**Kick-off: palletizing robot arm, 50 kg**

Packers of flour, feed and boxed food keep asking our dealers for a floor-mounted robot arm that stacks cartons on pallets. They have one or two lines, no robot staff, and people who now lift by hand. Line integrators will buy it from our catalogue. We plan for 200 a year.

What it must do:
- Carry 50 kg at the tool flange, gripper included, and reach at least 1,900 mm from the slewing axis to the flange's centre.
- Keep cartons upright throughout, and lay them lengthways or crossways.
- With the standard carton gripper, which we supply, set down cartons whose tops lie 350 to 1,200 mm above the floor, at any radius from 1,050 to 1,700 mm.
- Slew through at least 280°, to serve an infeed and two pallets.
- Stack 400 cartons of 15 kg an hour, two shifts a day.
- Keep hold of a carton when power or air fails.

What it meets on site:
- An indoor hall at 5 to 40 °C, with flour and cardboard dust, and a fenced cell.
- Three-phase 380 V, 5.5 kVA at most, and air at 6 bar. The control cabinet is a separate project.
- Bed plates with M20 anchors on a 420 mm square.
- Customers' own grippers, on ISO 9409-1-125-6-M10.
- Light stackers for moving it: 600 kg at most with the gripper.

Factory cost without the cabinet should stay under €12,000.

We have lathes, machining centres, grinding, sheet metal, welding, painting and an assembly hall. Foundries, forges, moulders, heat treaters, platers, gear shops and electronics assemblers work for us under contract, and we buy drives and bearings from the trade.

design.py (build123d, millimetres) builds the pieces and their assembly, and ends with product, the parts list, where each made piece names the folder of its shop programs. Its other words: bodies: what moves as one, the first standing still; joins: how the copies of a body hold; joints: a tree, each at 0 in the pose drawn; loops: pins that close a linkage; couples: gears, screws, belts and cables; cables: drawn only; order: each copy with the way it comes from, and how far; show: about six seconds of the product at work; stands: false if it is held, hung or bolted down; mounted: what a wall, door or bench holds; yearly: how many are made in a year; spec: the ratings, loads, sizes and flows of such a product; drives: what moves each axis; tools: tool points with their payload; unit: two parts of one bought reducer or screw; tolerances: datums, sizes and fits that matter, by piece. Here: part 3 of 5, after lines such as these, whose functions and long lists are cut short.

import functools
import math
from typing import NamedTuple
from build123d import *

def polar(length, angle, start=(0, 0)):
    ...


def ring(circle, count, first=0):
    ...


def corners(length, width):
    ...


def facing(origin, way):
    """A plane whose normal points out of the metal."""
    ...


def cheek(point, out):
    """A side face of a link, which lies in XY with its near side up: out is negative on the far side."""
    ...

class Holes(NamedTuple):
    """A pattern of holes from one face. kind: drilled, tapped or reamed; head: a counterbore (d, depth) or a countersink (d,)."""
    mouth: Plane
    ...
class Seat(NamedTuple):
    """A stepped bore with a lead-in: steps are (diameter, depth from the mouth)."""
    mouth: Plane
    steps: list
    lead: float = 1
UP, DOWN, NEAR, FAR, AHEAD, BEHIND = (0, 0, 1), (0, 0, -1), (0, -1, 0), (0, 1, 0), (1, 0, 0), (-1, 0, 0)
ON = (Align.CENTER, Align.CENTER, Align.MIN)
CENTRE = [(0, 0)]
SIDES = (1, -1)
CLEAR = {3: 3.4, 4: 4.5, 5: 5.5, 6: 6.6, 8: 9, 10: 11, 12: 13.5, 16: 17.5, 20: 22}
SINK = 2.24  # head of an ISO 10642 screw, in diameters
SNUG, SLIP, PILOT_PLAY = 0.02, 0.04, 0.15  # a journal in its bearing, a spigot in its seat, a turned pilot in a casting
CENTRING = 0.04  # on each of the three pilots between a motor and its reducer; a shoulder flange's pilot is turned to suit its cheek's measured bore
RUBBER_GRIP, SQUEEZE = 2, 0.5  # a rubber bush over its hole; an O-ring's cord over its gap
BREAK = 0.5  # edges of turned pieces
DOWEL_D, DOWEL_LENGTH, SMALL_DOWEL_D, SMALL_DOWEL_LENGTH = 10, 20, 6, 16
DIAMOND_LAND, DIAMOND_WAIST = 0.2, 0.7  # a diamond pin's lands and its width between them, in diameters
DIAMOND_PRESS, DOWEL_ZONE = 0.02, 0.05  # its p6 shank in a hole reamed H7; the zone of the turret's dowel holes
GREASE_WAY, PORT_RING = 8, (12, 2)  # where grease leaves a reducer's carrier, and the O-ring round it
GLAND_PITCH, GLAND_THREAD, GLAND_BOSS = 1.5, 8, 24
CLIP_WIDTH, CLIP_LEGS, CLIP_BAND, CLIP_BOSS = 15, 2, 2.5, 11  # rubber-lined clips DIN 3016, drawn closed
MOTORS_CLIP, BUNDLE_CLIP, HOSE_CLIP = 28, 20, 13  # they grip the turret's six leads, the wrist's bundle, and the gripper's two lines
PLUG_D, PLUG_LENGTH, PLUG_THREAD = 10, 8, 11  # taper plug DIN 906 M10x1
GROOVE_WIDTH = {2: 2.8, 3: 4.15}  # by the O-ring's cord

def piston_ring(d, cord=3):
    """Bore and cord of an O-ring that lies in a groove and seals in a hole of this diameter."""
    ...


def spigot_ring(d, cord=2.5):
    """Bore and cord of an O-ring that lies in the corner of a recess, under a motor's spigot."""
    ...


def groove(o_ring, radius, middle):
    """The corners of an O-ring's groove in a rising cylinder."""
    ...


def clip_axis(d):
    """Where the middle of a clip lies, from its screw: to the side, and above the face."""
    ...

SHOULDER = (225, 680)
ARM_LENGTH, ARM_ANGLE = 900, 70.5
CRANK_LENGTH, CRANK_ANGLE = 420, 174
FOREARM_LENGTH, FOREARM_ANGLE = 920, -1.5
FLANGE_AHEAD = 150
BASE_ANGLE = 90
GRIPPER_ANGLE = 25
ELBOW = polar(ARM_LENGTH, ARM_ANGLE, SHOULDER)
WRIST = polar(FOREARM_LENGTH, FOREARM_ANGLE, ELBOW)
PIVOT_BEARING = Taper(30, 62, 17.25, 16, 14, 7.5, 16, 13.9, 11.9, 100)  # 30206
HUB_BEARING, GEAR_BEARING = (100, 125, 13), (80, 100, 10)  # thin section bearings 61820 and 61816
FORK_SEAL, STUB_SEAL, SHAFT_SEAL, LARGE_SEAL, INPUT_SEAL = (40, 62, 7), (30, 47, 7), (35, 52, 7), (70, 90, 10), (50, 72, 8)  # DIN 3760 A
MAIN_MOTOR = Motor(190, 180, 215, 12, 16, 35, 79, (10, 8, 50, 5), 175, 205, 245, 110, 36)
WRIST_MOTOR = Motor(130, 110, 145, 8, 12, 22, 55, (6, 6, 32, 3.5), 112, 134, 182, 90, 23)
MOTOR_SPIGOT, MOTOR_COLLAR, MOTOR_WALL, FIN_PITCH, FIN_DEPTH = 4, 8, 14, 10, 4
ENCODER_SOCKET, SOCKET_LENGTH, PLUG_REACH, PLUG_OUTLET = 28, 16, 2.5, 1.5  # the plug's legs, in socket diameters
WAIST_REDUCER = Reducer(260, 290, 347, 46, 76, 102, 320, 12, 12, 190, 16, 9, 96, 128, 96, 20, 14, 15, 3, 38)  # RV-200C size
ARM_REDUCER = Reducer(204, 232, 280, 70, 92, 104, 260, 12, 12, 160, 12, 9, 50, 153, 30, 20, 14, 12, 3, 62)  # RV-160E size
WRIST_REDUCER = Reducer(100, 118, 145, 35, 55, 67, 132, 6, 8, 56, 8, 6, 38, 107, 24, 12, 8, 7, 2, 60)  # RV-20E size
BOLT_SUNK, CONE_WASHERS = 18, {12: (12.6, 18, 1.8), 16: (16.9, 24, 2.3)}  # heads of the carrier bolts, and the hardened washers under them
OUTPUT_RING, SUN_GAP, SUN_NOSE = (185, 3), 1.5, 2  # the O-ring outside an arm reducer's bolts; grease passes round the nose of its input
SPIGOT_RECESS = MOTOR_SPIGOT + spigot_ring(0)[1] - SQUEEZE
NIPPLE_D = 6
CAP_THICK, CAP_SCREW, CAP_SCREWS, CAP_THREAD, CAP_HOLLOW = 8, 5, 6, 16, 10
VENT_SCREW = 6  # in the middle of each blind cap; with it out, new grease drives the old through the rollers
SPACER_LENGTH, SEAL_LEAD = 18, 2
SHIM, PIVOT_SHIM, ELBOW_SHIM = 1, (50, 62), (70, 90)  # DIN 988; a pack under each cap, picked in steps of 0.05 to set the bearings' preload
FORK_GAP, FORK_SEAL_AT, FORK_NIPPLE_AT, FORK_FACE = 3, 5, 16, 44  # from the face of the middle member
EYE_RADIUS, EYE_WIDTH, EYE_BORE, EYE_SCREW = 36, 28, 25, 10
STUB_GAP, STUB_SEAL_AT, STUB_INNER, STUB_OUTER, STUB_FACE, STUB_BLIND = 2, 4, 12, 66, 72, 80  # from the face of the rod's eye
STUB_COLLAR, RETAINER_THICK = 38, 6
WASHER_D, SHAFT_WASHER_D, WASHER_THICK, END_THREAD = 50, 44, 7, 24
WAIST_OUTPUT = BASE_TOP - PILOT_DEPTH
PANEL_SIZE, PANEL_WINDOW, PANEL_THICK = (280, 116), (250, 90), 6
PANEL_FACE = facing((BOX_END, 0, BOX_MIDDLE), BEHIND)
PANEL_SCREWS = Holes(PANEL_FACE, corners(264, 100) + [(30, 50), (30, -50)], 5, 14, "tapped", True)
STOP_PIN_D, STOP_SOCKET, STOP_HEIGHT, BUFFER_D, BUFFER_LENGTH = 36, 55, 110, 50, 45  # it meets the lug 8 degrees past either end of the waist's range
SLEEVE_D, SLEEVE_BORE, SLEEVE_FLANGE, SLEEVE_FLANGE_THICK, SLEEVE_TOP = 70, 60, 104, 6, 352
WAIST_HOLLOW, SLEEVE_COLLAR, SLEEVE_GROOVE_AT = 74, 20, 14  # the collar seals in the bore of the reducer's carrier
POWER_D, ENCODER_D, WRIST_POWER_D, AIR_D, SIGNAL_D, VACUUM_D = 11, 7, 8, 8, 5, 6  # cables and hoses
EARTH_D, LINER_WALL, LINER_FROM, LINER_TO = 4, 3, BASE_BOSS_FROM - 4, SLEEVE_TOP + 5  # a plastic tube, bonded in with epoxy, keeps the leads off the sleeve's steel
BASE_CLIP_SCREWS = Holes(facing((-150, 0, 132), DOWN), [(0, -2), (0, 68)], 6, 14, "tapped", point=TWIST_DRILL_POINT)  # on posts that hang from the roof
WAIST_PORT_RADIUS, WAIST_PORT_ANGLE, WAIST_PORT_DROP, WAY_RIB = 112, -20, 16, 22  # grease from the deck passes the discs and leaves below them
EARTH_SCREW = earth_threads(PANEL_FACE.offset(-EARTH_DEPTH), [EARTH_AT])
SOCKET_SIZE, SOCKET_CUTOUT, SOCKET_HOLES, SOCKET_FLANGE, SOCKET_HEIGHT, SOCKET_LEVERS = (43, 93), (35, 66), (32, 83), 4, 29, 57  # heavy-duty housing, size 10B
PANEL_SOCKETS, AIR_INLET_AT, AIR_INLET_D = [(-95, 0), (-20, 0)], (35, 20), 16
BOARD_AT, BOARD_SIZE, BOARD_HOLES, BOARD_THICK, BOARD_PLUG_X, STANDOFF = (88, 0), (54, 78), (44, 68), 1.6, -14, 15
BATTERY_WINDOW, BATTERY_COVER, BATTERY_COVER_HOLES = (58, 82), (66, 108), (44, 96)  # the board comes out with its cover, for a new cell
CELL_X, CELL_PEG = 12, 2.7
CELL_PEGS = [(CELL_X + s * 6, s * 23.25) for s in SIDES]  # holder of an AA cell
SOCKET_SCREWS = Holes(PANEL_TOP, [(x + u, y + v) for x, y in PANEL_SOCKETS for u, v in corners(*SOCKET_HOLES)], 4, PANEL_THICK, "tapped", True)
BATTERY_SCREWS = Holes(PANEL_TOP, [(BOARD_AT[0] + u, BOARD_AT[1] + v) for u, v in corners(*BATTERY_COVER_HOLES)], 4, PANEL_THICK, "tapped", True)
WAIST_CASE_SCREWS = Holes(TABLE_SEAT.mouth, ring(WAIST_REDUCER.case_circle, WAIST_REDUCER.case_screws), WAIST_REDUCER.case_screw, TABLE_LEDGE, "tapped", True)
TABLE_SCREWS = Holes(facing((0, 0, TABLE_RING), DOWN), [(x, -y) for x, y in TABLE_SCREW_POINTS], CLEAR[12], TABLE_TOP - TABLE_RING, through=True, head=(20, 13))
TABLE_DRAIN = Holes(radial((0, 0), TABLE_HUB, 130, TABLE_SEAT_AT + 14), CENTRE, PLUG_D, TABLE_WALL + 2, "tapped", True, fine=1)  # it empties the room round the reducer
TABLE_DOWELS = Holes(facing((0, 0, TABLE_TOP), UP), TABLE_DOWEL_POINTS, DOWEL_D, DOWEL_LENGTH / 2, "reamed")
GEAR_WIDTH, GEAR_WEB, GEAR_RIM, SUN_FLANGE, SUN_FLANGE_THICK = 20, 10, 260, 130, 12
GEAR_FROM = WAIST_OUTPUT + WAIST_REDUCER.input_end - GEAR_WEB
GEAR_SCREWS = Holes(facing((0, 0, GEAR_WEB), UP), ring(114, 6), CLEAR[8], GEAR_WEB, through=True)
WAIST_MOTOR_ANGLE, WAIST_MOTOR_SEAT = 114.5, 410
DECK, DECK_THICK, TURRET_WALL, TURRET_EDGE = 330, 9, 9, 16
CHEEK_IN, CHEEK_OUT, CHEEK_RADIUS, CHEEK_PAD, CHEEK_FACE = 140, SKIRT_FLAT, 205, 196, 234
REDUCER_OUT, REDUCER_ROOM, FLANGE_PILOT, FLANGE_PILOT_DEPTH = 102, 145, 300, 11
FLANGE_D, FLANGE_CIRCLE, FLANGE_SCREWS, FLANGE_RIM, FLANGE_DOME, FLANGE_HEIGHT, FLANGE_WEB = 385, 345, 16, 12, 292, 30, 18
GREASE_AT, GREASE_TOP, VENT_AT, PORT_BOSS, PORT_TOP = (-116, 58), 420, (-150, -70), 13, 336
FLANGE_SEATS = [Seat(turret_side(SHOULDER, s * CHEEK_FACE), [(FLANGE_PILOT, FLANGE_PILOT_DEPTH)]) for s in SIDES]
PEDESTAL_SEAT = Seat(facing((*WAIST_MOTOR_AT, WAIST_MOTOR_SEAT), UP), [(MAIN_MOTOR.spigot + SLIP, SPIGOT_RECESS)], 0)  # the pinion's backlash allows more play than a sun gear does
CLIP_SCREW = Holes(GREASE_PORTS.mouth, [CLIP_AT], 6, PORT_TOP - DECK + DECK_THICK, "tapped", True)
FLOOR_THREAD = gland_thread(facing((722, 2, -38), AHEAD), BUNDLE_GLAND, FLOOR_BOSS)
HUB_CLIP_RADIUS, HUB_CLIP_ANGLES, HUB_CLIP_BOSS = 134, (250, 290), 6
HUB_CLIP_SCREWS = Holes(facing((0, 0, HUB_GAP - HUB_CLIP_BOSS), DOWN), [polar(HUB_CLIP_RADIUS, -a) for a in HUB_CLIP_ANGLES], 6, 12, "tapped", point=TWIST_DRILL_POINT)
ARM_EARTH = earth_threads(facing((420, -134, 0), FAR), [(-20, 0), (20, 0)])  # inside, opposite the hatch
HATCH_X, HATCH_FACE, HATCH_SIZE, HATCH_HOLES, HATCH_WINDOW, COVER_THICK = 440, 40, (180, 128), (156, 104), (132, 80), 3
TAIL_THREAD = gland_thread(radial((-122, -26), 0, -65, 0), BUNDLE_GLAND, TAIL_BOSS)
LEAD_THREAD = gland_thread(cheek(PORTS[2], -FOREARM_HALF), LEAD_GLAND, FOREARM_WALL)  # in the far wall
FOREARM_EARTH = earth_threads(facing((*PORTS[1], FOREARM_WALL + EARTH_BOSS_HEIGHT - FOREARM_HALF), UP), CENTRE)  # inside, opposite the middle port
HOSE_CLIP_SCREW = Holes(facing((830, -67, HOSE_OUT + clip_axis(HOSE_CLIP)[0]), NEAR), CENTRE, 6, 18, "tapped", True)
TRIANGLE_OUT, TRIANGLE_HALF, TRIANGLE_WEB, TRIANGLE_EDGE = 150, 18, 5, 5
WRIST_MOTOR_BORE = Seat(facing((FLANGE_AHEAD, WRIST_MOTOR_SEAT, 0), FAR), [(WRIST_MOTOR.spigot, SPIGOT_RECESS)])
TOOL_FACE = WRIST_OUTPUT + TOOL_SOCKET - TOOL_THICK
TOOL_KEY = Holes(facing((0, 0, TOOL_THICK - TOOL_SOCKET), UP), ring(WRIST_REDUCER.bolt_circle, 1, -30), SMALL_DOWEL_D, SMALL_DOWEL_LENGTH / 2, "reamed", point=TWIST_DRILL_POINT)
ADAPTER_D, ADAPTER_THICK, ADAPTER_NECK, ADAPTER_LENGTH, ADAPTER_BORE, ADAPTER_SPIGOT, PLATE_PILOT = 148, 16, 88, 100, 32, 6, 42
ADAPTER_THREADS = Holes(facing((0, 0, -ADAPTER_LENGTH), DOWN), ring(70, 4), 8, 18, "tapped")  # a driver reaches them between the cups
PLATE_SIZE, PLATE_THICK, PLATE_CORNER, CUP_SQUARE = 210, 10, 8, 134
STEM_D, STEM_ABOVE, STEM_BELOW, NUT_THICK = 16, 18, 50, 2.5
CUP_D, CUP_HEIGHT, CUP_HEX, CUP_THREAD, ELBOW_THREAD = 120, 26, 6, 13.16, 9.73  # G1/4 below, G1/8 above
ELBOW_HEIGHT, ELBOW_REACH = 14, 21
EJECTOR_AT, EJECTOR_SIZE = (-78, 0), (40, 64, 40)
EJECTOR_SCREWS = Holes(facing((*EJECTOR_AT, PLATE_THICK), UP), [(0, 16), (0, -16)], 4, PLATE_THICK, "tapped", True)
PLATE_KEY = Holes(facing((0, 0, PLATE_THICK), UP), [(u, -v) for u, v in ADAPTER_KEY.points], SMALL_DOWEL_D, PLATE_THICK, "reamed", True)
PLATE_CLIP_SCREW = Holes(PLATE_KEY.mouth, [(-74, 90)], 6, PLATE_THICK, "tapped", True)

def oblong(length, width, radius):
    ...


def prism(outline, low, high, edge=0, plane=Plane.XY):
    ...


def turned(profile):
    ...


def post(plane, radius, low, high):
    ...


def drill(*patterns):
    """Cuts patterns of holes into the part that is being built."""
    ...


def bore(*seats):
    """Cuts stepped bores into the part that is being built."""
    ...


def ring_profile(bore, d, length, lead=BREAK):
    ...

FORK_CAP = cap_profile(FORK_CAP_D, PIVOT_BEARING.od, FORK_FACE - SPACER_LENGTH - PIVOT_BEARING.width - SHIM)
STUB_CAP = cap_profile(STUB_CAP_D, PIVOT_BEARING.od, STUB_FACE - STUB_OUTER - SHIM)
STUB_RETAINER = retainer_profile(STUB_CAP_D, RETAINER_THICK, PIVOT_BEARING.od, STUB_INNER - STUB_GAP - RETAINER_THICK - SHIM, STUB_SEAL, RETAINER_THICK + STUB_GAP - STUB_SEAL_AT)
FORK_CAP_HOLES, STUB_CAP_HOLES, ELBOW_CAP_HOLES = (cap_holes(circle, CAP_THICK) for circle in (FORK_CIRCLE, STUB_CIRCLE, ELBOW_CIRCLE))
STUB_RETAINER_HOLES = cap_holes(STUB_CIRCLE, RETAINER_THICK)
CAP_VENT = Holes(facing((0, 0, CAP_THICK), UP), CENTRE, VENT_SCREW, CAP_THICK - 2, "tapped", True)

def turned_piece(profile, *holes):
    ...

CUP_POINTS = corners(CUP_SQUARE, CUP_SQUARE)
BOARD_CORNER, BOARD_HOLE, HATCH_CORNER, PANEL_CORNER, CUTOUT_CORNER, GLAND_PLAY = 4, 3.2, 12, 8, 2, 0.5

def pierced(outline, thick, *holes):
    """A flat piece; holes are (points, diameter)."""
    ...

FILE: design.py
def make_connector_plate():
    with BuildPart() as plate:
        add(pierced(oblong(*PANEL_SIZE, PANEL_CORNER), PANEL_THICK, (PANEL_SCREWS.points, CLEAR[5]), ([AIR_INLET_AT], AIR_INLET_D + GLAND_PLAY)))
        with BuildSketch():
            with Locations(*PANEL_SOCKETS):
                RectangleRounded(*SOCKET_CUTOUT, CUTOUT_CORNER)
            with Locations(BOARD_AT):
                RectangleRounded(*BATTERY_WINDOW, BOARD_CORNER)
        extrude(amount=PANEL_THICK, mode=Mode.SUBTRACT)
        drill(SOCKET_SCREWS, BATTERY_SCREWS)
    return plate.part


def make_battery_cover():
    return pierced(oblong(*BATTERY_COVER, PANEL_CORNER), COVER_THICK, (corners(*BATTERY_COVER_HOLES), CLEAR[4]), (corners(*BOARD_HOLES), CLEAR[3]))


def make_gripper_plate():
    with BuildPart() as plate:
        add(pierced(oblong(PLATE_SIZE, PLATE_SIZE, PLATE_CORNER), PLATE_THICK, (CENTRE, PLATE_PILOT), (CUP_POINTS, STEM_D + GLAND_PLAY), (ADAPTER_THREADS.points, CLEAR[8])))
        drill(EJECTOR_SCREWS, PLATE_KEY, PLATE_CLIP_SCREW)
    return plate.part


def make_battery_board():
    return pierced(oblong(*BOARD_SIZE, BOARD_CORNER), BOARD_THICK, (corners(*BOARD_HOLES), BOARD_HOLE), (CELL_PEGS, CELL_PEG))


# ================================================================ bought: screws, bearings, seals and fittings
HEAD = {3: 5.5, 4: 7, 5: 8.5, 6: 10, 8: 13, 10: 16, 12: 18, 16: 24}
KEY = {3: 2.5, 4: 3, 5: 4, 6: 5, 8: 6, 10: 8, 12: 10, 16: 14}
ROUND_HEAD_KEY = {3: 2, 4: 2.5, 5: 3, 6: 4, 10: 6}


def hexagon(flats, low, high):
    with BuildSketch() as outline:
        RegularPolygon(flats / 2, 6, major_radius=False)
    return prism(outline.sketch, low, high)


def socketed(profile, key, top, depth):
    with BuildPart() as screw:
        add(turned(profile))
        add(hexagon(key, top - depth, top), mode=Mode.SUBTRACT)
    return screw.part


def make_cap_screw(d, length):
    return socketed([(0, -length), (d / 2, -length, 0.6), (d / 2, 0), (HEAD[d] / 2, 0), (HEAD[d] / 2, d, d / 10), (0, d)], KEY[d], d, 0.55 * d)


def make_sunk_screw(d, length):
    return socketed([(0, -length), (d / 2, -length, d / 10), (d / 2, (1 - SINK) * d / 2), (SINK * d / 2, 0), (0, 0)], ROUND_HEAD_KEY[d], 0, 0.44 * d)


def make_button_screw(d, length):
    crown = [(0.95 * d, 0), (0.95 * d, 0.08 * d), (0.86 * d, 0.22 * d), (0.65 * d, 0.42 * d), (0.38 * d, 0.55 * d), (0, 0.55 * d)]
    return socketed([(0, -length), (d / 2, -length, 0.12 * d), (d / 2, 0), *crown], ROUND_HEAD_KEY[d], 0.55 * d, 0.33 * d)


def make_set_screw(d, length):
    return socketed([(0, -length), (d / 2, -length, 0.6), (d / 2, 0), (0, 0)], d / 2, 0, 0.585 * d)


def make_flat_ring(bore, d, thick):
    """A shim, or a conical, toothed or spring washer that is pressed flat."""
    return turned([(bore / 2, 0), (d / 2, 0), (d / 2, thick), (bore / 2, thick)])


def make_shim(size):
    return make_flat_ring(size[0], size[1] - 0.2, SHIM)


def make_dowel(d, length):
    return turned([(0, 0), (d / 2, 0, d / 10), (d / 2, length, d / 10), (0, length)])


def make_diamond_pin(d, length):
    """A round shank below z = 0, and a head that is relieved to two lands on the y axis."""
    r, half, land = d / 2, length / 2, DIAMOND_LAND * d / 2
    shank, head = r + DIAMOND_PRESS / 2, r - SNUG / 2
    with BuildPart() as pin:
        add(turned([(0, -half), (shank, -half, d / 10), (shank, 0), (head, 0), (head, half, d / 10), (0, half)]))
        with BuildSketch():
            Polygon((land, r), (DIAMOND_WAIST * r, 0), (land, -r), (d, -r), (d, r), align=None)
            mirror(about=Plane.YZ)
        extrude(amount=half, dir=UP, mode=Mode.SUBTRACT)
    return pin.part


def make_taper_cup(bearing):
    near, far = (0.04 + (bearing.apex + z) * math.tan(math.radians(bearing.angle)) for z in (0, bearing.cup))
    return turned([(near, 0), (bearing.od / 2, 0, 1), (bearing.od / 2, bearing.cup), (far, bearing.cup)])


def make_taper_cone(bearing):
    """The inner ring with its rollers and cage; its back lies at z = width."""
    taper, lean = math.radians(bearing.angle - bearing.lean), math.radians(bearing.lean)
    low, high, front = bearing.width - 0.87 * bearing.cone, bearing.width - 0.19 * bearing.cone, bearing.width - bearing.cone
    race = [(z + bearing.apex) * math.tan(lean - taper) + 0.05 for z in (low, high)]
    middle, long = (bearing.apex + (low + high) / 2) / math.cos(lean), 0.68 * bearing.cone
    roller = turned([(0, middle - long / 2), *[(s * math.tan(taper), s) for s in (middle - long / 2, middle + long / 2)], (0, middle + long / 2)])
    cage = [((z + bearing.apex) * math.tan(lean) + k * bearing.roller, z) for z, k in ((low - 1, 0.08), (low - 1, 0.2), (high + 1, 0.2), (high + 1, 0.08))]
    ribs = race[0] + 0.12 * bearing.roller, race[1] + 0.35 * bearing.roller
    with BuildPart() as cone:
        add([Rot(0, 0, 360 * k / bearing.rollers) * Pos(0, 0, -bearing.apex) * Rot(0, bearing.lean, 0) * roller for k in range(bearing.rollers)])
        add(turned(cage))
        add(turned([(bearing.bore / 2, front), (ribs[0], front), (ribs[0], low), (race[0], low), (race[1], high), (ribs[1], high), (ribs[1], bearing.width), (bearing.bore / 2, bearing.width, 1)]))
    return cone.part


def make_thin_ring(size, outer, sealed=False):
    d, od, width = size
    pitch, ball = (d + od) / 4, (od - d) / 4
    radii = (pitch + 0.3 * ball, od / 2) if outer else (d / 2, pitch - 0.3 * ball)
    with BuildPart() as race:
        add(turned([(radii[0], 0, 0.4), (radii[1], 0, 0.4), (radii[1], width, 0.4), (radii[0], width, 0.4)]))
        with Locations((0, 0, width / 2)):
            Torus(pitch, 0.505 * ball, mode=Mode.SUBTRACT)
        if sealed:
            lip = pitch - 0.3 * ball + 0.1
            add([turned([(lip, z), (radii[0] + 0.5, z), (radii[0] + 0.5, z + 1), (lip, z + 1)]) for z in (0.5, width - 1.5)])
    return race.part


def make_thin_balls(size):
    d, od, width = size
    pitch, ball = (d + od) / 4, (od - d) / 4
    with BuildPart() as balls:
        add(turned([(pitch + u * ball, width / 2 + v * ball) for u, v in ((-0.175, -0.2), (0.175, -0.2), (0.175, 0.6), (-0.175, 0.6))]))
        with Locations((0, 0, width / 2)), PolarLocations(pitch, 33):
            Sphere(ball / 2)
    return balls.part


def make_seal(size):
    """A lip seal: its air side lies on z = 0."""
    r, high, width = size[0] / 2, (size[1] - size[0]) / 2, size[2]
    case = [(0.93, 0), (1, 0.1), (1, 0.9), (0.93, 1), (0.76, 1), (0.72, 0.95), (0.72, 0.28)]
    lip = [(0.3, 0.28), (0.25, 0.42), (0.38, 0.6), (0.36, 0.88), (0.23, 0.95), (0, 0.72), (0.205, 0.28), (0.22, 0)]
    return turned([(r + u * high, v * width) for u, v in case] + [(r + u * width, v * width) for u, v in lip])


def make_o_ring(bore, cord):
    with BuildPart() as o_ring:
        Torus((bore + cord) / 2, cord / 2)
    return o_ring.part


def make_key(motor):
    width, height, length, _ = motor.key
    with BuildPart() as key:
        with BuildSketch():
            SlotOverall(length, width)
        extrude(amount=height)
        chamfer(key.edges().filter_by(Plane.XY), width / 20)
    return key.part


def make_nipple():
    with BuildPart() as nipple:
        add(turned([(1.25, -5.5), (NIPPLE_D / 2, -5.5, 0.6), (NIPPLE_D / 2, 3), (2.45, 4.4), (2.45, 5.8), (3.25, 6.8), (3.25, 7.9), (1.6, 10.5), (0, 10.5), (0, 0), (1.25, 0)]))
        add(hexagon(7, 0, 3))
    return nipple.part


def make_screw_plug():
    return socketed([(0, -PLUG_LENGTH), (PLUG_D / 2, -PLUG_LENGTH, 0.6), (PLUG_D / 2, 0, 0.6), (0, 0)], 5, 0, 4)


def make_grease_tube():
    length = GREASE_TOP - PORT_TOP
    with BuildPart() as tube:
        add(turned([(0, -8), (5, -8, 0.7), (5, 0), (7, 0), (7, length), (0, length)]))
        add([hexagon(17, 0, 10), hexagon(17, length - 12, length)])
        add(turned([(0, -8), (2.5, -8), (2.5, length - 8), (NIPPLE_D / 2, length - 8), (NIPPLE_D / 2, length), (0, length)]), mode=Mode.SUBTRACT)
    return tube.part


def make_stop_pad(pad):
    return turned([(0, -pad.stud_length), (pad.stud / 2, -pad.stud_length, 0.6), (pad.stud / 2, 0), (pad.d / 2, 0), (pad.d / 2, pad.height, 2), (0, pad.height)])


def make_stop_sleeve():
    return turned(ring_profile(STOP_PIN_D - RUBBER_GRIP / 2, BUFFER_D, BUFFER_LENGTH, 2))


def make_p_clip(d):
    """Band and lining as one; the screw stands at the origin and the bundle runs along y."""
    aside, high = clip_axis(d)
    with BuildPart() as clip:
        with BuildSketch(Plane.XZ):
            with Locations((aside, 0)):
                Rectangle(CLIP_WIDTH / 2 - aside, CLIP_LEGS, align=(Align.MIN, Align.MIN))
            with Locations((aside, high)):
                Circle(high - 0.1)
                Circle(d / 2, mode=Mode.SUBTRACT)
        extrude(amount=CLIP_WIDTH / 2, both=True)
        Cylinder(3.2, CLIP_LEGS, align=ON, mode=Mode.SUBTRACT)
    return clip.part


def make_gland(gland):
    """Body, insert and dome nut as one, with one bore for all its leads."""
    r, hole = gland.thread / 2, gland.bore / 2
    with BuildPart() as body:
        add(turned([(0, -GLAND_THREAD), (r, -GLAND_THREAD, 0.9), (r, gland.height, 3), (0, gland.height)]))
        add([hexagon(gland.flats, low, low + gland.nut) for low in (0, gland.height - gland.nut - 6)])
        add(post(Plane.XY, hole, -GLAND_THREAD, gland.height), mode=Mode.SUBTRACT)
    return body.part


def make_sleeve_liner():
    return turned(ring_profile(SLEEVE_BORE - 2 * LINER_WALL, SLEEVE_BORE - PILOT_PLAY, LINER_TO - LINER_FROM))


STANDOFF_FLATS = 5.5


def make_standoff():
    with BuildPart() as standoff:
        Cylinder(0.59 * STANDOFF_FLATS, STANDOFF, align=ON)
        chamfer(standoff.edges().filter_by(GeomType.CIRCLE), 0.08 * STANDOFF_FLATS)
        with BuildSketch():
            RegularPolygon(STANDOFF_FLATS / 2, 6, major_radius=False, rotation=30)
        extrude(amount=STANDOFF, mode=Mode.INTERSECT)
        Cylinder(1.5, STANDOFF, align=ON, mode=Mode.SUBTRACT)
    return standoff.part


TERMINAL_THICK, TERMINAL_REACH, TERMINAL_BARREL, SPRING_WASHER, TOOTHED_WASHER = 1.7, 18, 5.5, (6.1, 9.9, 1.6), (6.4, 11, 0.7)


def make_ring_terminal():
    """A tubular lug; the wire leaves along +x."""
    barrel = facing((TERMINAL_REACH, 0, TERMINAL_BARREL / 2 + 0.1), BEHIND)
    with BuildPart() as lug:
        add([pierced(oblong(10, 10, 4.5), TERMINAL_THICK, (CENTRE, 6.4)), prism(Pos(8, 0) * oblong(8, 5, 1), 0, TERMINAL_THICK), post(barrel, TERMINAL_BARREL / 2, 0, 9)])
        add(post(barrel, 2, 0, 7), mode=Mode.SUBTRACT)
    return lug.part


SOCKET_BACK = 14


def make_panel_socket(columns, rows, pin):
    """A heavy-duty bulkhead housing with its insert, and a locking lever on each long side."""
    width, length = SOCKET_CUTOUT
    with BuildPart() as socket:
        add(pierced(oblong(*SOCKET_SIZE, 5), SOCKET_FLANGE, (corners(*SOCKET_HOLES), CLEAR[4])))
        add([prism(oblong(SOCKET_SIZE[0], length + 7, 5), SOCKET_FLANGE, SOCKET_HEIGHT), prism(oblong(width - 1, length - 1, 3), -SOCKET_BACK, 0)])
        for s in SIDES:
            wall = facing((s * SOCKET_SIZE[0] / 2, 0, SOCKET_HEIGHT - 12), (s, 0, 0))
            add([post(wall, 3, -1, (SOCKET_LEVERS - SOCKET_SIZE[0]) / 2), prism(oblong(length, 14, 6), 3, 5, plane=wall)])
        add(prism(oblong(width, length, 3), SOCKET_HEIGHT - 10, SOCKET_HEIGHT), mode=Mode.SUBTRACT)
        with Locations((0, 0, SOCKET_HEIGHT - 10)), GridLocations((width - 8) / columns, (length - 8) / rows, columns, rows):
            Cylinder(pin / 2, 8, align=ON)
    return socket.part


UNION_BACK, UNION_OUT = 18, 20


def make_air_union():
    with BuildPart() as union:
        add([turned([(0, -UNION_BACK), (AIR_INLET_D / 2, -UNION_BACK, 0.6), (AIR_INLET_D / 2, UNION_OUT - 3), (6, UNION_OUT - 3), (6, UNION_OUT), (0, UNION_OUT)]), hexagon(19, 0, 5)])
        Cylinder(4, 4 * UNION_OUT, mode=Mode.SUBTRACT)
    return union.part


def make_lock_nut():
    with BuildPart() as nut:
        add(hexagon(19, 0, NUT_THICK))
        Cylinder(STEM_D / 2, NUT_THICK, align=ON, mode=Mode.SUBTRACT)
    return nut.part


STEM_TOP, STEM_GUIDE, CUP_THREAD_LENGTH, ELBOW_THREAD_LENGTH = PLATE_THICK + STEM_ABOVE, 10, 9.5, 6


def make_cup_stem():
    """A sprung level compensator; the gripper plate's underside is z = 0. Guide, spring and plunger are drawn as one, hanging at the end of their stroke."""
    foot = 12 - STEM_BELOW
    coils = [(r, -STEM_GUIDE - 3.5 * k - drop) for k in range(8) for r, drop in ((5.5, 0.2), (7, 1), (7, 2.2), (5.5, 3))]
    with BuildPart() as stem:
        add([turned([(0, STEM_TOP), (STEM_D / 2, STEM_TOP, 0.6), (STEM_D / 2, -STEM_GUIDE), (5.5, -STEM_GUIDE), *coils, (5.5, foot), (0, foot)]), hexagon(17, -STEM_BELOW, foot)])
        add([post(Plane.XY, 2.5, -STEM_BELOW, STEM_TOP), post(Plane.XY, CUP_THREAD / 2, -STEM_BELOW, foot - 1), post(Plane.XY, ELBOW_THREAD / 2, STEM_TOP - 8, STEM_TOP)], mode=Mode.SUBTRACT)
    return stem.part


def make_bush(bush):
    r = bush.hole / 2 + RUBBER_GRIP / (2 if bush.hole > 30 else 4)
    return turned([(bush.bore / 2, 0, 2), (r, 0, 1.5), (r, bush.length, 1.5), (bush.bore / 2, bush.length, 2)])


def make_cup_fitting():
    barb = [(6, -16), (6, -15), (7.25, -11), (6, -11)]
    with BuildPart() as fitting:
        add([turned([(0, -16), *barb, (6, 0), (CUP_THREAD / 2, 0), (CUP_THREAD / 2, CUP_THREAD_LENGTH, 0.8), (0, CUP_THREAD_LENGTH)]), hexagon(17, -CUP_HEX, 0)])
        Cylinder(3, 4 * CUP_HEIGHT, mode=Mode.SUBTRACT)
    return fitting.part


def make_cup():
    lip, roof = -CUP_HEX - CUP_HEIGHT, 8 - CUP_HEX - CUP_HEIGHT
    return turned([(6, -CUP_HEX), (11, -CUP_HEX), (11, -CUP_HEX - 8), (0.365 * CUP_D, roof + 3.5), (CUP_D / 2, lip + 1.25), (CUP_D / 2, lip), (0.33 * CUP_D, roof), (6, roof), (6, -15), (7.25, -11), (6, -11)])


def make_push_in_elbow():
    outlet = facing((0, 0, ELBOW_HEIGHT), AHEAD)
    with BuildPart() as elbow:
        add([turned([(0, -ELBOW_THREAD_LENGTH), (ELBOW_THREAD / 2, -ELBOW_THREAD_LENGTH, 0.5), (ELBOW_THREAD / 2, 0), (6.2, 0), (6.2, ELBOW_HEIGHT + 6.4, 2), (0, ELBOW_HEIGHT + 6.4)]), hexagon(13, 0, 5)])
        add([post(outlet, 6, 0, ELBOW_REACH - 2.5), post(outlet, 5, 0, ELBOW_REACH)])
        add([post(Plane.XY, 2.1, -ELBOW_THREAD_LENGTH, ELBOW_HEIGHT + 2.5), post(outlet, 2, 0, 4), post(outlet, 3.1, 4, ELBOW_REACH)], mode=Mode.SUBTRACT)
    return elbow.part


HOSE_HEIGHT, PORT_LENGTH = STEM_ABOVE + ELBOW_HEIGHT, 6
EJECTOR_PORTS = {**{name: (facing((-10, EJECTOR_SIZE[1] / 2 - PORT_LENGTH, z), FAR), d) for name, z, d in (("air", clip_axis(HOSE_CLIP)[1], AIR_D), ("lead", 21, SIGNAL_D))},
                 **{("rear", s): (facing((-EJECTOR_SIZE[0] / 2, s * 22, HOSE_HEIGHT), BEHIND), 6) for s in SIDES},
                 **{("front", s): (facing((11, s * (EJECTOR_SIZE[1] / 2 - PORT_LENGTH), HOSE_HEIGHT), (0, s, 0)), 6) for s in SIDES}}


def make_ejector():
    """A compact ejector with its valves, filter and vacuum switch, and a push-in port for each hose."""
    length, width, height = EJECTOR_SIZE
    with BuildPart() as ejector:
        add(prism(oblong(length, width - 2 * PORT_LENGTH + 4, 3), 0, height, 1))
        add([post(mouth, d / 2 + 2, -2, PORT_LENGTH) for mouth, d in EJECTOR_PORTS.values()])
        add([post(mouth, d / 2 + 0.1, -4, PORT_LENGTH) for mouth, d in EJECTOR_PORTS.values()], mode=Mode.SUBTRACT)
        drill(Holes(facing((0, 0, height), UP), EJECTOR_SCREWS.points, CLEAR[4], height, through=True, head=(8, 10)))
    return ejector.part


# ================================================================ bought: servo motors
def motor_bearing_size(motor):
    """Journal, outside diameter and width; then where the front and the rear bearing lie."""
    width = round(motor.shaft / 2)
    return (motor.shaft + 5, 2 * motor.shaft + 10, width), (0, motor.body - width)


def motor_sockets(motor):
    """Where the power and the encoder plug sit, with their diameters."""
    return [(facing((0, -motor.frame / 2, motor.body - motor.power_socket), NEAR), motor.power_socket), (facing((0, -motor.cap_d / 2, (motor.shield + motor.cap) / 2), NEAR), ENCODER_SOCKET)]


def make_motor_housing(motor):
    half, channel = motor.frame / 2, motor.circle / 2 / math.sqrt(2) - motor.screw
    (journal, od, width), (front, rear) = motor_bearing_size(motor)
    with BuildSketch() as section:
        RectangleRounded(motor.frame, motor.frame, 4)
        with Locations(*corners(2 * channel + half, 2 * channel + half)):
            RectangleRounded(half, half, motor.screw, mode=Mode.SUBTRACT)
    with BuildSketch() as fins:
        count = 2 * int(channel / FIN_PITCH) - 1
        with PolarLocations(half, 4), GridLocations(0, FIN_PITCH, 1, count):
            Rectangle(2 * FIN_DEPTH, FIN_PITCH / 2)
    room = half - MOTOR_WALL
    with BuildPart() as housing:
        add([prism(oblong(motor.frame, motor.frame, 14), 0, motor.flange, 1), prism(section.sketch, motor.flange, motor.body)])
        add(prism(fins.sketch, motor.flange + 4, motor.body - 2 * motor.power_socket + 10), mode=Mode.SUBTRACT)
        add(turned([(0, -MOTOR_SPIGOT), ((motor.spigot - CENTRING) / 2, -MOTOR_SPIGOT, BREAK), ((motor.spigot - CENTRING) / 2, 0), (0, 0)]))
        add(turned([(0, motor.body), (room + 2, motor.body), (motor.cap_d / 2 + 8, motor.shield), (motor.cap_d / 2, motor.shield), (motor.cap_d / 2, motor.cap, 5), (0, motor.cap)]))
        with BuildSketch(Plane.XZ, mode=Mode.PRIVATE) as rib:
            Polygon((motor.cap_d / 2, motor.body), (half - 2, motor.body), (half - 4, motor.shield - 10), (motor.cap_d / 2 + 2, motor.shield - 1), align=None)
        with PolarLocations(0, 20, 9):
            add(extrude(rib.sketch, amount=2, both=True, mode=Mode.PRIVATE))
        for mouth, d in motor_sockets(motor):
            add([post(mouth, d / 2 + 3, -8, 3), post(mouth, d / 2, 3, SOCKET_LENGTH)])
        lip, brake = journal / 2 + BREAK, motor.cap_d / 2 - 4
        add(turned([(0, -MOTOR_SPIGOT), (lip, -MOTOR_SPIGOT), (lip, front), (od / 2, front), (od / 2, front + width), (room, front + width), (room, rear), (od / 2, rear), (od / 2, motor.body), (od / 2 - 4, motor.body),
                    (od / 2 - 4, motor.body + 2), (brake, motor.body + 2), (brake, motor.cap - 4), (0, motor.cap - 4)]), mode=Mode.SUBTRACT)
        drill(Holes(facing((0, 0, motor.flange), UP), ring(motor.circle, 4, 45), CLEAR[motor.screw], motor.flange, through=True))
    return housing.part


def motor_stack(motor):
    """The rotor's radius, and where the laminations begin and end."""
    (_, _, width), (front, rear) = motor_bearing_size(motor)
    return round(motor.frame / 4), front + width + 16, rear - 16


def make_motor_stator(motor):
    r, low, high = motor_stack(motor)
    room = motor.frame / 2 - MOTOR_WALL
    return turned([(r + 1, low), (r + 4, low), (r + 4, low - 13, 3), (room - 6, low - 13, 3), (room - 6, low), (room, low), (room, high), (room - 6, high), (room - 6, high + 13, 3), (r + 4, high + 13, 3), (r + 4, high), (r + 1, high)])


def key_place(motor):
    return Pos(motor.shaft / 2 - motor.key[3], 0, -(motor.shaft_length + MOTOR_COLLAR) / 2) * Rot(0, 90, 0)


def make_motor_rotor(motor):
    (journal, _, width), (front, rear) = motor_bearing_size(motor)
    r, low, high = motor_stack(motor)
    shaft, seat, shoulder = motor.shaft / 2, (journal - SLIP) / 2, journal / 2 + 4
    with BuildPart() as rotor:
        add(turned([(0, -motor.shaft_length), (shaft, -motor.shaft_length, 1), (shaft, -MOTOR_COLLAR), (seat, -MOTOR_COLLAR), (seat, front + width + SLIP), (shoulder, front + width + SLIP), (shoulder, low), (r, low), (r, high),
                    (shoulder, high), (shoulder, rear - SLIP), (seat, rear - SLIP), (seat, motor.body), (10, motor.body), (10, motor.shield), (4, motor.shield), (4, motor.cap - 12), (0, motor.cap - 12)]))
        with BuildSketch(key_place(motor)):
            SlotOverall(motor.key[2], motor.key[0])
        extrude(amount=motor.key[1], mode=Mode.SUBTRACT)
        drill(Holes(facing((0, 0, -motor.shaft_length), DOWN), CENTRE, motor_end_thread(motor), END_THREAD, "tapped"))
    return rotor.part


def motor_end_thread(motor):
    return EYE_SCREW if motor.shaft > 30 else 6


def make_motor_bearing(motor):
    (journal, od, width), _ = motor_bearing_size(motor)
    return turned(ring_profile(journal, od, width))


def make_motor_brake(motor):
    return turned(ring_profile(20.5, motor.cap_d - 8, motor.shield - motor.body - 2))


def make_motor_encoder(motor):
    return turned(ring_profile(8.5, 48, motor.cap - motor.shield - 16))

def make_motor_plug(d):
    """An angled circular plug on its coupling nut; the cable leaves along +x."""
    reach, r = PLUG_REACH * d, d / 2
    with BuildPart() as plug:
        add(turned([(r, 3), (r + 4, 3, 1), (r + 4, SOCKET_LENGTH + 8, 1), (r, SOCKET_LENGTH + 8), (r, reach - d), (r + 1.5, reach - d), (r + 1.5, reach + r, 0.3 * d), (0, reach + r), (0, SOCKET_LENGTH), (r, SOCKET_LENGTH)]))
        add(Location(facing((0, 0, reach), AHEAD)) * turned([(0, 0), (r - 3, 0), (r - 3, d), (r - 1, d), (r - 1, PLUG_OUTLET * d, 2), (0, PLUG_OUTLET * d)]))
    return plug.part


# ================================================================ bought: cycloidal reducers; their teeth, lobes and output seals are left out
def reducer_levels(unit):
    """Where the discs begin, where the rear bearing begins, and where the planets lie."""
    discs = unit.front + unit.race
    rear = discs + 2 * unit.disc + 3
    return discs, rear, rear + unit.race / 2


def reducer_radii(unit):
    """The main bearings' journal and seat, the crankshafts' circle, and the planets."""
    reach = unit.bolt_circle / 2 - unit.bolt if unit.bolts > 6 else 0.76 * unit.output / 2
    planet = (reach - unit.sun / 2 - 1) / 2
    return 0.91 * unit.output / 2, (unit.output + unit.body) / 4, unit.sun / 2 + BREAK + planet, planet


def case_ring(unit):
    return piston_ring(unit.body, unit.cord)


def make_reducer_case(unit):
    discs, rear, _ = reducer_levels(unit)
    _, seat, _, _ = reducer_radii(unit)
    r, pins, nose, back = (unit.body - CENTRING) / 2, unit.output / 2 + 1, round(unit.length / 10), unit.length - 1
    flange, seal = [(r, unit.flange_from), (unit.flange / 2, unit.flange_from, 1), (unit.flange / 2, unit.flange_to, 1), (r, unit.flange_to)], groove(case_ring(unit), r, unit.groove_at)
    with BuildPart() as case:
        add(turned([(unit.output / 2 + 0.2, nose), (r, nose, 1), *(seal + flange if unit.groove_at < unit.flange_from else flange + seal), (r, back, 1), (seat, back),
                    (seat, rear), (pins, rear), (pins, discs), (seat, discs), (seat, unit.front), (unit.output / 2 + 0.2, unit.front)]))
        drill(Holes(facing((0, 0, unit.flange_to), UP), ring(unit.case_circle, unit.case_screws), CLEAR[unit.case_screw], unit.flange_to - unit.flange_from, through=True))
    return case.part


def carrier_posts(unit):
    return (ring(unit.bolt_circle, unit.bolts), 0.85 * unit.bolt) if unit.bolts > 6 else (ring(0.66 * unit.output, 3), unit.bolt)


def carrier_threads(unit):
    return Holes(facing((0, 0, 0), DOWN), ring(unit.bolt_circle, unit.bolts), unit.bolt, unit.front + unit.race - 1.5, through=True)


def carrier_port(unit):
    """Where grease passes the output face: in its middle, or beside the hollow one's bolts."""
    return polar(WAIST_PORT_RADIUS, WAIST_PORT_ANGLE) if unit is WAIST_REDUCER else CENTRE[0]


def make_reducer_carrier(unit):
    discs, rear, planets = reducer_levels(unit)
    journal, _, cranks, planet = reducer_radii(unit)
    r, back, face = (unit.output - SLIP) / 2, rear + unit.race + SLIP, facing((0, 0, 0), DOWN)
    hollow, throat = (WAIST_HOLLOW / 2, unit.sun / 2 + SLIP) if unit is WAIST_REDUCER else (0, unit.sun / 2 + SUN_GAP)
    posts, post_radius = carrier_posts(unit)
    x, y = carrier_port(unit)
    with BuildPart() as carrier:
        add(turned([(hollow, 0, 1.5) if hollow else (0, 0), (r, 0, BREAK), (r, unit.front - SLIP), (journal, unit.front - SLIP), (journal, discs), (hollow, discs)]))
        add(turned([(throat, rear), (journal, rear), (journal, back), (r, back), (r, unit.length, 1), (cranks + planet + BREAK, unit.length), (cranks + planet + BREAK, planets), (throat, planets)]))
        add([post(facing((*p, 0), UP), post_radius, discs, rear) for p in posts])
        add([post(facing((*p, 0), UP), planet / 3, rear, planets) for p in ring(2 * cranks, 3, 60)], mode=Mode.SUBTRACT)
        port = Holes(face, [(x, -y)], GREASE_WAY, discs, through=True)
        if unit is ARM_REDUCER:
            outer, deep = OUTPUT_RING[0] / 2 + OUTPUT_RING[1], OUTPUT_RING[1] - SQUEEZE
            add(make_flat_ring(2 * (outer - GROOVE_WIDTH[OUTPUT_RING[1]]), 2 * outer, deep), mode=Mode.SUBTRACT)
            drill(port, Holes(facing((0, 0, unit.length), UP), posts, CLEAR[unit.bolt], unit.length, through=True, head=(HEAD[unit.bolt] + 1, BOLT_SUNK + CONE_WASHERS[unit.bolt][2])))
        else:
            drill(port._replace(head=(PORT_RING[0] + 2 * PORT_RING[1], PORT_RING[1] - SQUEEZE)), carrier_threads(unit))
        if unit is WRIST_REDUCER:
            drill(Holes(face, [(x, -y) for x, y in TOOL_KEY.points], SMALL_DOWEL_D + SNUG, SMALL_DOWEL_LENGTH / 2 + 1))
        else:
            drill(Holes(face, ring(unit.bolt_circle, 1, 180), DOWEL_D + SNUG, DOWEL_LENGTH / 2 + 1))
    return carrier.part


def make_reducer_bearing(unit):
    journal, seat, _, _ = reducer_radii(unit)
    return turned(ring_profile(2 * journal + SLIP, 2 * seat, unit.race))


def make_reducer_disc(unit):
    _, _, cranks, planet = reducer_radii(unit)
    posts, post_radius = carrier_posts(unit)
    with BuildSketch() as disc:
        Circle(unit.output / 2)
    return pierced(disc.sketch, unit.disc, (CENTRE, unit.sun + 4), (ring(2 * cranks, 3, 60), planet), (posts, 2 * post_radius + 3))


def make_reducer_crank(unit):
    """A crankshaft with its planet gear."""
    discs, rear, planets = reducer_levels(unit)
    *_, planet = reducer_radii(unit)
    return turned([(0, discs), (planet / 2, discs), (planet / 2, rear - 1), (planet / 3, rear - 1), (planet / 3, planets), (planet, planets), (planet, planets + 10), (0, planets + 10)])


def make_reducer_input(unit, motor, motor_face):
    """The sun gear, on a hub that is keyed to the motor's shaft and drawn against its end by a bolt; motor_face is the height of the motor's mounting face."""
    planets, floor = reducer_levels(unit)[2], motor_face - motor.shaft_length
    nose, hole = planets - SUN_NOSE, CLEAR[motor_end_thread(motor)] / 2
    with BuildPart() as hub:
        add(turned([(hole, nose), (unit.sun / 2, nose, BREAK), (unit.sun / 2, planets + 11), (unit.input / 2, planets + 11, SEAL_LEAD), (unit.input / 2, unit.input_end, 1.5), (hole, unit.input_end)]))
        bore(Seat(facing((0, 0, unit.input_end), UP), [(motor.shaft + SNUG, unit.input_end - floor)], BREAK))
        with Locations((0, 0, floor)):
            Box(motor.shaft / 2 + motor.key[1] - motor.key[3] + 0.3, motor.key[0], unit.input_end, align=(Align.MIN, Align.CENTER, Align.MIN), mode=Mode.SUBTRACT)
    return hub.part


GEAR_SEAT, GEAR_BEARING_AT = GEAR_FROM - WAIST_OUTPUT, DECK - DECK_THICK - WAIST_OUTPUT
SUN_THREADS = Holes(facing((0, 0, GEAR_SEAT), UP), GEAR_SCREWS.points, 8, SUN_FLANGE_THICK, "tapped", True)


def make_waist_input():
    """The hollow sun gear, with a flange for the centre gear and a journal for its bearing."""
    discs, rear, _ = reducer_levels(WAIST_REDUCER)
    r, hollow, journal, top = (WAIST_REDUCER.input - SLIP) / 2, WAIST_HOLLOW / 2, GEAR_BEARING[0] / 2, GEAR_BEARING_AT + GEAR_BEARING[2]
    under = GEAR_SEAT - SUN_FLANGE_THICK
    return turned_piece([(hollow, discs + SLIP), (r + 1.5, discs + SLIP), (r + 1.5, rear - SLIP), (r, rear - SLIP), (r, under), (SUN_FLANGE / 2, under), (SUN_FLANGE / 2, GEAR_SEAT), (r, GEAR_SEAT), (r, WAIST_REDUCER.input_end, 1), (journal + 3, WAIST_REDUCER.input_end),
                         (journal + 3, GEAR_BEARING_AT), (journal, GEAR_BEARING_AT), (journal, top, BREAK), (hollow, top)], SUN_THREADS)


# ================================================================ where each link stands
def link(point, angle=0, out=0):
    return Pos(point[0], -out, point[1]) * Rot(90, 0, 0) * Rot(0, 0, angle)


def lifted(place, height):
    return place * Pos(0, 0, height)


def upturned(place, height=0):
    return place * Pos(0, 0, height) * Rot(180, 0, 0)


def spot(place, x=0, y=0, z=0):
    return (place * Pos(x, y, z)).position


def outward(place):
    return [round(v, 6) for v in Plane(place).z_dir]


TURRET_AT = Location()
BASE_AT = Rot(0, 0, BASE_ANGLE)
PANEL_AT = BASE_AT * Location(PANEL_FACE)
COVER_AT = PANEL_AT * Pos(*BOARD_AT, PANEL_THICK)
ARM_AT, CRANK_AT, FOREARM_AT = link(SHOULDER, ARM_ANGLE), link(SHOULDER, CRANK_ANGLE), link(ELBOW, FOREARM_ANGLE)
TRIANGLE_AT, WRIST_AT = link(ELBOW, 0, TRIANGLE_OUT), link(WRIST)
TOOL_AT = Pos(WRIST[0] + FLANGE_AHEAD, 0, WRIST[1] + TOOL_FACE) * Rot(0, 0, GRIPPER_ANGLE)
PLATE_AT = lifted(TOOL_AT, -ADAPTER_LENGTH - PLATE_THICK)
EJECTOR_PLACE = PLATE_AT * Location(EJECTOR_SCREWS.mouth)
CUP_ELBOWS = [PLATE_AT * Pos(x, y, STEM_TOP) * Rot(0, 0, 180) for x, y in CUP_POINTS]
CHEEKS_AT = [Location(FLANGE_SEATS[0].mouth), Location(FLANGE_SEATS[1].mouth) * Rot(0, 0, 180)]
MOTORS_AT = {"waist": Location(PEDESTAL_SEAT.mouth) * Rot(0, 0, 180), "shoulder": lifted(CHEEKS_AT[0], FLANGE_HEIGHT), "elbow": lifted(CHEEKS_AT[1], FLANGE_HEIGHT),
             "flange": WRIST_AT * Location(WRIST_MOTOR_BORE.mouth) * Rot(0, 0, 180)}
MOTORS = {"waist": MAIN_MOTOR, "shoulder": MAIN_MOTOR, "elbow": MAIN_MOTOR, "flange": WRIST_MOTOR}
PLUG_TURNS = {"waist": (-90, -130), "shoulder": (-90, -130), "elbow": (-90, -130), "flange": (0, 0)}
PLUGS_AT = {axis: [MOTORS_AT[axis] * Location(mouth) * Rot(0, 0, turn) for (mouth, _), turn in zip(motor_sockets(MOTORS[axis]), turns)] for axis, turns in PLUG_TURNS.items()}
CLIPS_AT = {"base": [BASE_AT * each * Rot(0, 0, -90) for each in BASE_CLIP_SCREWS.spots()], "turret": [CLIP_SCREW.spots()[0] * Rot(0, 0, 90)],
            "lower arm": [ARM_AT * each * Rot(0, 0, 180 - a) for each, a in zip(HUB_CLIP_SCREWS.spots(), HUB_CLIP_ANGLES)],
            "forearm": [FOREARM_AT * HOSE_CLIP_SCREW.spots()[0] * Rot(0, 0, -90)], "flange": [PLATE_AT * PLATE_CLIP_SCREW.spots()[0]]}
CLIPS = {MOTORS_CLIP: "Large P-clip", BUNDLE_CLIP: "P-clip", HOSE_CLIP: "Small P-clip"}
STUDS_AT = {"base": [BASE_AT * EARTH_SCREW.spots()[0] * Rot(0, 0, 180)], "lower arm": [ARM_AT * each * Rot(0, 0, turn) for each, turn in zip(ARM_EARTH.spots(), (180, 0))],
            "forearm": [FOREARM_AT * FOREARM_EARTH.spots()[0] * Rot(0, 0, 180)]}
FLOOR_GLAND_AT, TAIL_GLAND_AT, LEAD_GLAND_AT = ARM_AT * FLOOR_THREAD.spots()[0], FOREARM_AT * TAIL_THREAD.spots()[0], FOREARM_AT * LEAD_THREAD.spots()[0]

# ================================================================ the build sheet: every copy with its body, in the order of assembly
# Every screw but the earth studs' and the vents' goes in with anaerobic locking compound, which also closes the threads that run through from a grease room.
# The faces between turntable and turret get anaerobic flange sealant. Neither film is drawn or listed as a join
# Shaft seals and dowels are drawn at their holes' size; what presses them is the oversize that they are sold with
PLACES, BODIES, JOINS, ORDER, O_RINGS = {}, {"base": []}, [], [], {}


def copies(name, body, *places):
    known = PLACES.setdefault(name, [])
    names = [f"{name}-{len(known) + k + 1}" for k in range(len(places))]
    known += places
    BODIES.setdefault(body, []).extend(names)
    return names


def put(steps, names, way=UP, travel=0):
    steps.append({"put": names, "from": list(way), "travel": travel} if travel else {"put": names})
    return names[0]


def fit(steps, name, body, places, travel=0, way=None, pressed_in=None):
    """Copies that go on along their own axis, or from the way given."""
    names = copies(name, body, *places)
    JOINS.extend([each, pressed_in, "press"] for each in names if pressed_in)
    return put(steps, names, way or outward(places[0]), travel)


def screw_in(steps, kind, d, length, body, frame, holes, lift=0):
    fit(steps, f"{kind} M{d}x{length}", body, [frame * each for each in holes.spots(lift)], length + 5)


def o_ring_on(steps, size, body, place, travel, way=None):
    name = "O-ring {:g}x{:g}".format(*size)
    O_RINGS[name] = size
    fit(steps, name, body, [place], travel, way)


def pivot_seal(steps, size, body, place, travel, host):
    """Its lip points out of the bearing's room: dust stays out, and old grease can leave. z runs into the room."""
    fit(steps, "Seal {}x{}".format(*size), body, [upturned(place, size[2])], travel, outward(place), host)


def bench(name):
    """A group that is built aside."""
    ORDER.append({"group": name, "steps": []})
    return ORDER[-1]["steps"]


def taper_bearing(steps, size, place, housing_body, shaft_body, shaft, way, travel):
    cone = copies(f"Bearing {size} cone", shaft_body, place)
    put(steps, cone + copies(f"Bearing {size} cup", housing_body, place), way, travel)
    JOINS.append([cone[0], shaft, "press"])


def thin_bearing(steps, size, place, housing_body, shaft_body, way):
    inner = copies(f"Bearing {size} inner ring", shaft_body, place)
    put(steps, copies(f"Bearing {size} outer ring", housing_body, place) + inner + copies(f"Bearing {size} balls", housing_body, place), way, 30)
    return inner[0]


def shim_in(steps, size, body, face, profile):
    """Under the spigot of the cap with this profile."""
    fit(steps, "Shim {}x{}".format(*size), body, [lifted(face, min(corner[1] for corner in profile) - SHIM)], 30)


def cap_on(steps, name, body, place, profile, holes, shim=PIVOT_SHIM):
    shim_in(steps, shim, body, place, profile)
    fit(steps, name, body, [place], 30)
    screw_in(steps, "Sunk screw", CAP_SCREW, 20, body, place, holes)
    screw_in(steps, "Set screw", VENT_SCREW, CAP_VENT.depth, body, place, CAP_VENT)


def washer_on(steps, name, body, place, kind="Sunk screw", length=25):
    fit(steps, name, body, [place], 20)
    fit(steps, f"{kind} M{EYE_SCREW}x{length}", body, [lifted(place, WASHER_THICK)], length + 5)


def nipples_in(steps, body, frame, nipples):
    for thread, _ in nipples:
        fit(steps, "Grease nipple", body, [frame * thread.spots()[0]], 15)


def clip_on(steps, d, body, places):
    fit(steps, CLIPS[d], body, places, 15)
    fit(steps, "Screw M6x12", body, [lifted(each, CLIP_LEGS) for each in places], 17)


def earth_studs(steps, body):
    """The face is masked from paint, and the toothed washer bites into the casting."""
    lift = 0
    for name, thick in (("Toothed washer", TOOTHED_WASHER[2]), ("Ring terminal", TERMINAL_THICK), ("Spring washer", SPRING_WASHER[2]), ("Screw M6x16", 0)):
        fit(steps, name, body, [lifted(each, lift) for each in STUDS_AT[body]], 20)
        lift += thick


def fork_pivot(pin_name, half, frame, point, fork, fork_body, eye, eye_body):
    """A pin shrunk into the middle member, and a taper roller bearing in each ear of the fork. The seals' lips face the grease, which leaves by the caps' vents."""
    pin = fit(ORDER, pin_name, eye_body, [frame * Pos(*point)], 2 * (half + FORK_FACE), pressed_in=eye)
    ears = [frame * Location(cheek(point, side * half)) for side in SIDES]
    for side, ear in zip(SIDES, ears):
        if side < 0:
            fit(ORDER, "Spacer", eye_body, [ear], FORK_FACE + 5)
        fit(ORDER, "Seal 40x62", fork_body, [lifted(ear, FORK_SEAL_AT)], FORK_FACE, pressed_in=fork)
        taper_bearing(ORDER, 30206, upturned(ear, SPACER_LENGTH + PIVOT_BEARING.width), fork_body, eye_body, pin, outward(ear), FORK_FACE)
    for ear in ears:  # the caps go on last: each cone is pressed against an anvil on the pin's other end
        cap_on(ORDER, "Fork cap", fork_body, lifted(ear, FORK_FACE), FORK_CAP, FORK_CAP_HOLES)


def stub_cartridge(name, place, boss_body, rod_body):
    """A stub pin with its two bearings, pressed on from either end; z runs from the rod's eye into the boss."""
    steps = bench(name)
    pin = fit(steps, "Stub pin", rod_body, [place])
    taper_bearing(steps, 30206, lifted(place, STUB_INNER), boss_body, rod_body, pin, outward(upturned(place)), STUB_OUTER)
    taper_bearing(steps, 30206, upturned(place, STUB_OUTER), boss_body, rod_body, pin, outward(place), 25)


def lipped_pivot(name, place, boss_copy, boss_body):
    """The upper rod's pivots: seal, cartridge and cap go in from the near side."""
    stub_cartridge(name, place, boss_body, "upper rod")
    pivot_seal(ORDER, STUB_SEAL, boss_body, lifted(place, STUB_SEAL_AT), STUB_FACE, boss_copy)
    put(ORDER, ["@" + name], NEAR, STUB_FACE + EYE_WIDTH + 5)
    cap_on(ORDER, "Stub cap", boss_body, lifted(place, STUB_FACE), STUB_CAP, STUB_CAP_HOLES)


def blind_pivot(name, place, boss_body):
    """The lower rod's pivots: the cartridge goes into a blind boss, and a retainer with the seal closes it."""
    stub_cartridge(name, place, boss_body, "lower rod")
    put(ORDER, ["@" + name], NEAR, STUB_FACE)
    face = upturned(place, STUB_GAP + RETAINER_THICK)
    shim_in(ORDER, PIVOT_SHIM, boss_body, face, STUB_RETAINER)
    steps = bench(name + " retainer")
    retainer = fit(steps, "Stub retainer", boss_body, [face])
    pivot_seal(steps, STUB_SEAL, boss_body, lifted(place, STUB_SEAL_AT), 15, retainer)
    put(ORDER, [f"@{name} retainer"], NEAR, EYE_WIDTH + 20)
    screw_in(ORDER, "Painted screw", CAP_SCREW, 20, boss_body, face, STUB_RETAINER_HOLES)


def reducer(axis, name, unit, case_body, case_at, carrier_body, carrier_at, more=()):
    """A reducer with the O-rings on its case and its output face, as a group."""
    discs, rear, _ = reducer_levels(unit)
    cranks, steps = reducer_radii(unit)[2], bench(f"{axis} reducer")
    put(steps, copies(f"{name} case", case_body, case_at) + copies(f"{name} main bearing", case_body, lifted(case_at, unit.front), lifted(case_at, rear))
            + copies(f"{name} carrier", carrier_body, carrier_at) + copies(f"{name} disc", carrier_body, lifted(carrier_at, discs + 1), lifted(carrier_at, discs + unit.disc + 2))
            + copies(f"{name} crankshaft", carrier_body, *[carrier_at * Pos(*p) for p in ring(2 * cranks, 3, 60)]) + list(more))
    o_ring_on(steps, case_ring(unit), case_body, lifted(case_at, unit.groove_at), unit.length, outward(upturned(case_at) if unit.groove_at < unit.flange_from else case_at))
    size = OUTPUT_RING if unit is ARM_REDUCER else PORT_RING
    o_ring_on(steps, size, carrier_body, upturned(carrier_at * Pos(*carrier_port(unit)), (size[1] - SQUEEZE) / 2), 10)
    return [f"@{axis} reducer"]


def carrier_bolts(steps, unit, length, body, frame, holes, lift):
    """Tightened to 50 kN each, an arm reducer's nine bolts pass 5400 N m by friction; lift is where their heads bear."""
    fit(steps, f"Conical washer M{unit.bolt}", body, [frame * each for each in holes.spots(lift - CONE_WASHERS[unit.bolt][2])], BOLT_SUNK + 5)
    screw_in(steps, "Screw", unit.bolt, length, body, frame, holes, lift)


def motor_group(axis, name, body, rotor_at=None):
    """A servo motor with the key in its shaft."""
    motor, place, steps = MOTORS[axis], MOTORS_AT[axis], bench(f"{axis} motor")
    rotor_at = rotor_at or place
    put(steps, copies(f"{name} housing", body, place) + copies(f"{name} stator", body, place) + copies(f"{name} rotor", f"{axis} rotor", rotor_at)
        + copies(f"{name} bearing", body, *[lifted(place, z) for z in motor_bearing_size(motor)[1]])
        + copies(f"{name} brake", body, lifted(place, motor.body + 2)) + copies(f"{name} encoder", body, lifted(place, motor.shield)))
    fit(steps, f"Key {motor.key[0]}x{motor.key[1]}", f"{axis} rotor", [rotor_at * key_place(motor)], 15)
    return steps


def input_on(steps, axis, name, unit, output):
    """A reducer's input gear is bolted to the motor's shaft, and goes in with the motor."""
    body = f"{axis} rotor"
    fit(steps, f"{name} input", body, [output], MOTORS[axis].shaft_length, outward(upturned(output)))
    fit(steps, f"Screw M{motor_end_thread(MOTORS[axis])}x40", body, [upturned(output, reducer_levels(unit)[2] - SUN_NOSE)], 45)


def motor_on(axis, body, travel, length):
    """The upright motors close a grease room with their spigots."""
    motor, place = MOTORS[axis], MOTORS_AT[axis]
    if axis in ("waist", "flange"):
        size = spigot_ring(motor.spigot)
        o_ring_on(ORDER, size, body, lifted(place, size[1] / 2 - SPIGOT_RECESS), 15)
    put(ORDER, [f"@{axis} motor"], outward(place), travel)
    screw_in(ORDER, "Screw", motor.screw, length, body, place, Holes(Plane.XY, ring(motor.circle, 4, 45), motor.screw, 0), motor.flange)
    for plug, (_, d) in zip(PLUGS_AT[axis], motor_sockets(motor)):
        fit(ORDER, f"Plug M{d}", body, [plug], SOCKET_LENGTH + 2)


def shoulder_output(side):
    return lifted(CHEEKS_AT[side], REDUCER_OUT - CHEEK_FACE)


def shoulder_reducer(axis, side, hub_body, hub_at, bolts):
    return reducer(axis, "Arm reducer", ARM_REDUCER, "turret", shoulder_output(side), hub_body, hub_at * Location(bolts.mouth))


def dowel_in(steps, body, frame, holes, host):
    name, length = ("Dowel", DOWEL_LENGTH) if holes.d == DOWEL_D else ("Small dowel", SMALL_DOWEL_LENGTH)
    fit(steps, name, body, [frame * holes.spots(-length / 2)[0]], length, pressed_in=host)


def diamond_in(steps, body, frame, holes, host):
    """It only clocks what a pilot or a round dowel centres: its lands stand across the line to that centre."""
    x, y = holes.points[-1]
    name = "Diamond pin" if holes.d == DOWEL_D else "Small diamond pin"
    fit(steps, name, body, [frame * holes.spots()[-1] * Rot(0, 0, math.degrees(math.atan2(y, x)))], DOWEL_LENGTH, pressed_in=host)


def build_turret():
    """Turntable, waist reducer and turret are joined on a stand, where a straight driver reaches the screws from below."""
    output, gear_at = Pos(0, 0, WAIST_OUTPUT), Rot(0, 0, WAIST_MOTOR_ANGLE)
    unit = reducer("waist", "Waist reducer", WAIST_REDUCER, "turret", output, "base", BASE_AT * output, copies("Waist reducer input", "centre gear", gear_at * output))
    steps = bench("turret")
    table = fit(steps, "Turntable", "turret", [TURRET_AT])
    fit(steps, "Screw plug", "turret", TABLE_DRAIN.spots(-1.5), 15)
    put(steps, unit, UP, 130)
    screw_in(steps, "Screw", 12, 50, "turret", TURRET_AT, WAIST_CASE_SCREWS, WAIST_REDUCER.flange_to - WAIST_REDUCER.flange_from)
    dowel_in(steps, "turret", TURRET_AT, TABLE_DOWELS, table)
    diamond_in(steps, "turret", TURRET_AT, TABLE_DOWELS, table)
    fit(steps, "Centre gear", "centre gear", [lifted(gear_at, GEAR_FROM)], 70)
    screw_in(steps, "Screw", 8, 20, "centre gear", lifted(gear_at, GEAR_FROM), GEAR_SCREWS)
    thin_bearing(steps, 61816, lifted(output, GEAR_BEARING_AT), "turret", "centre gear", UP)
    fit(steps, "Turret", "turret", [TURRET_AT], 80)
    screw_in(steps, "Screw", 12, 50, "turret", TURRET_AT, TABLE_SCREWS, -TABLE_SCREWS.head[1])
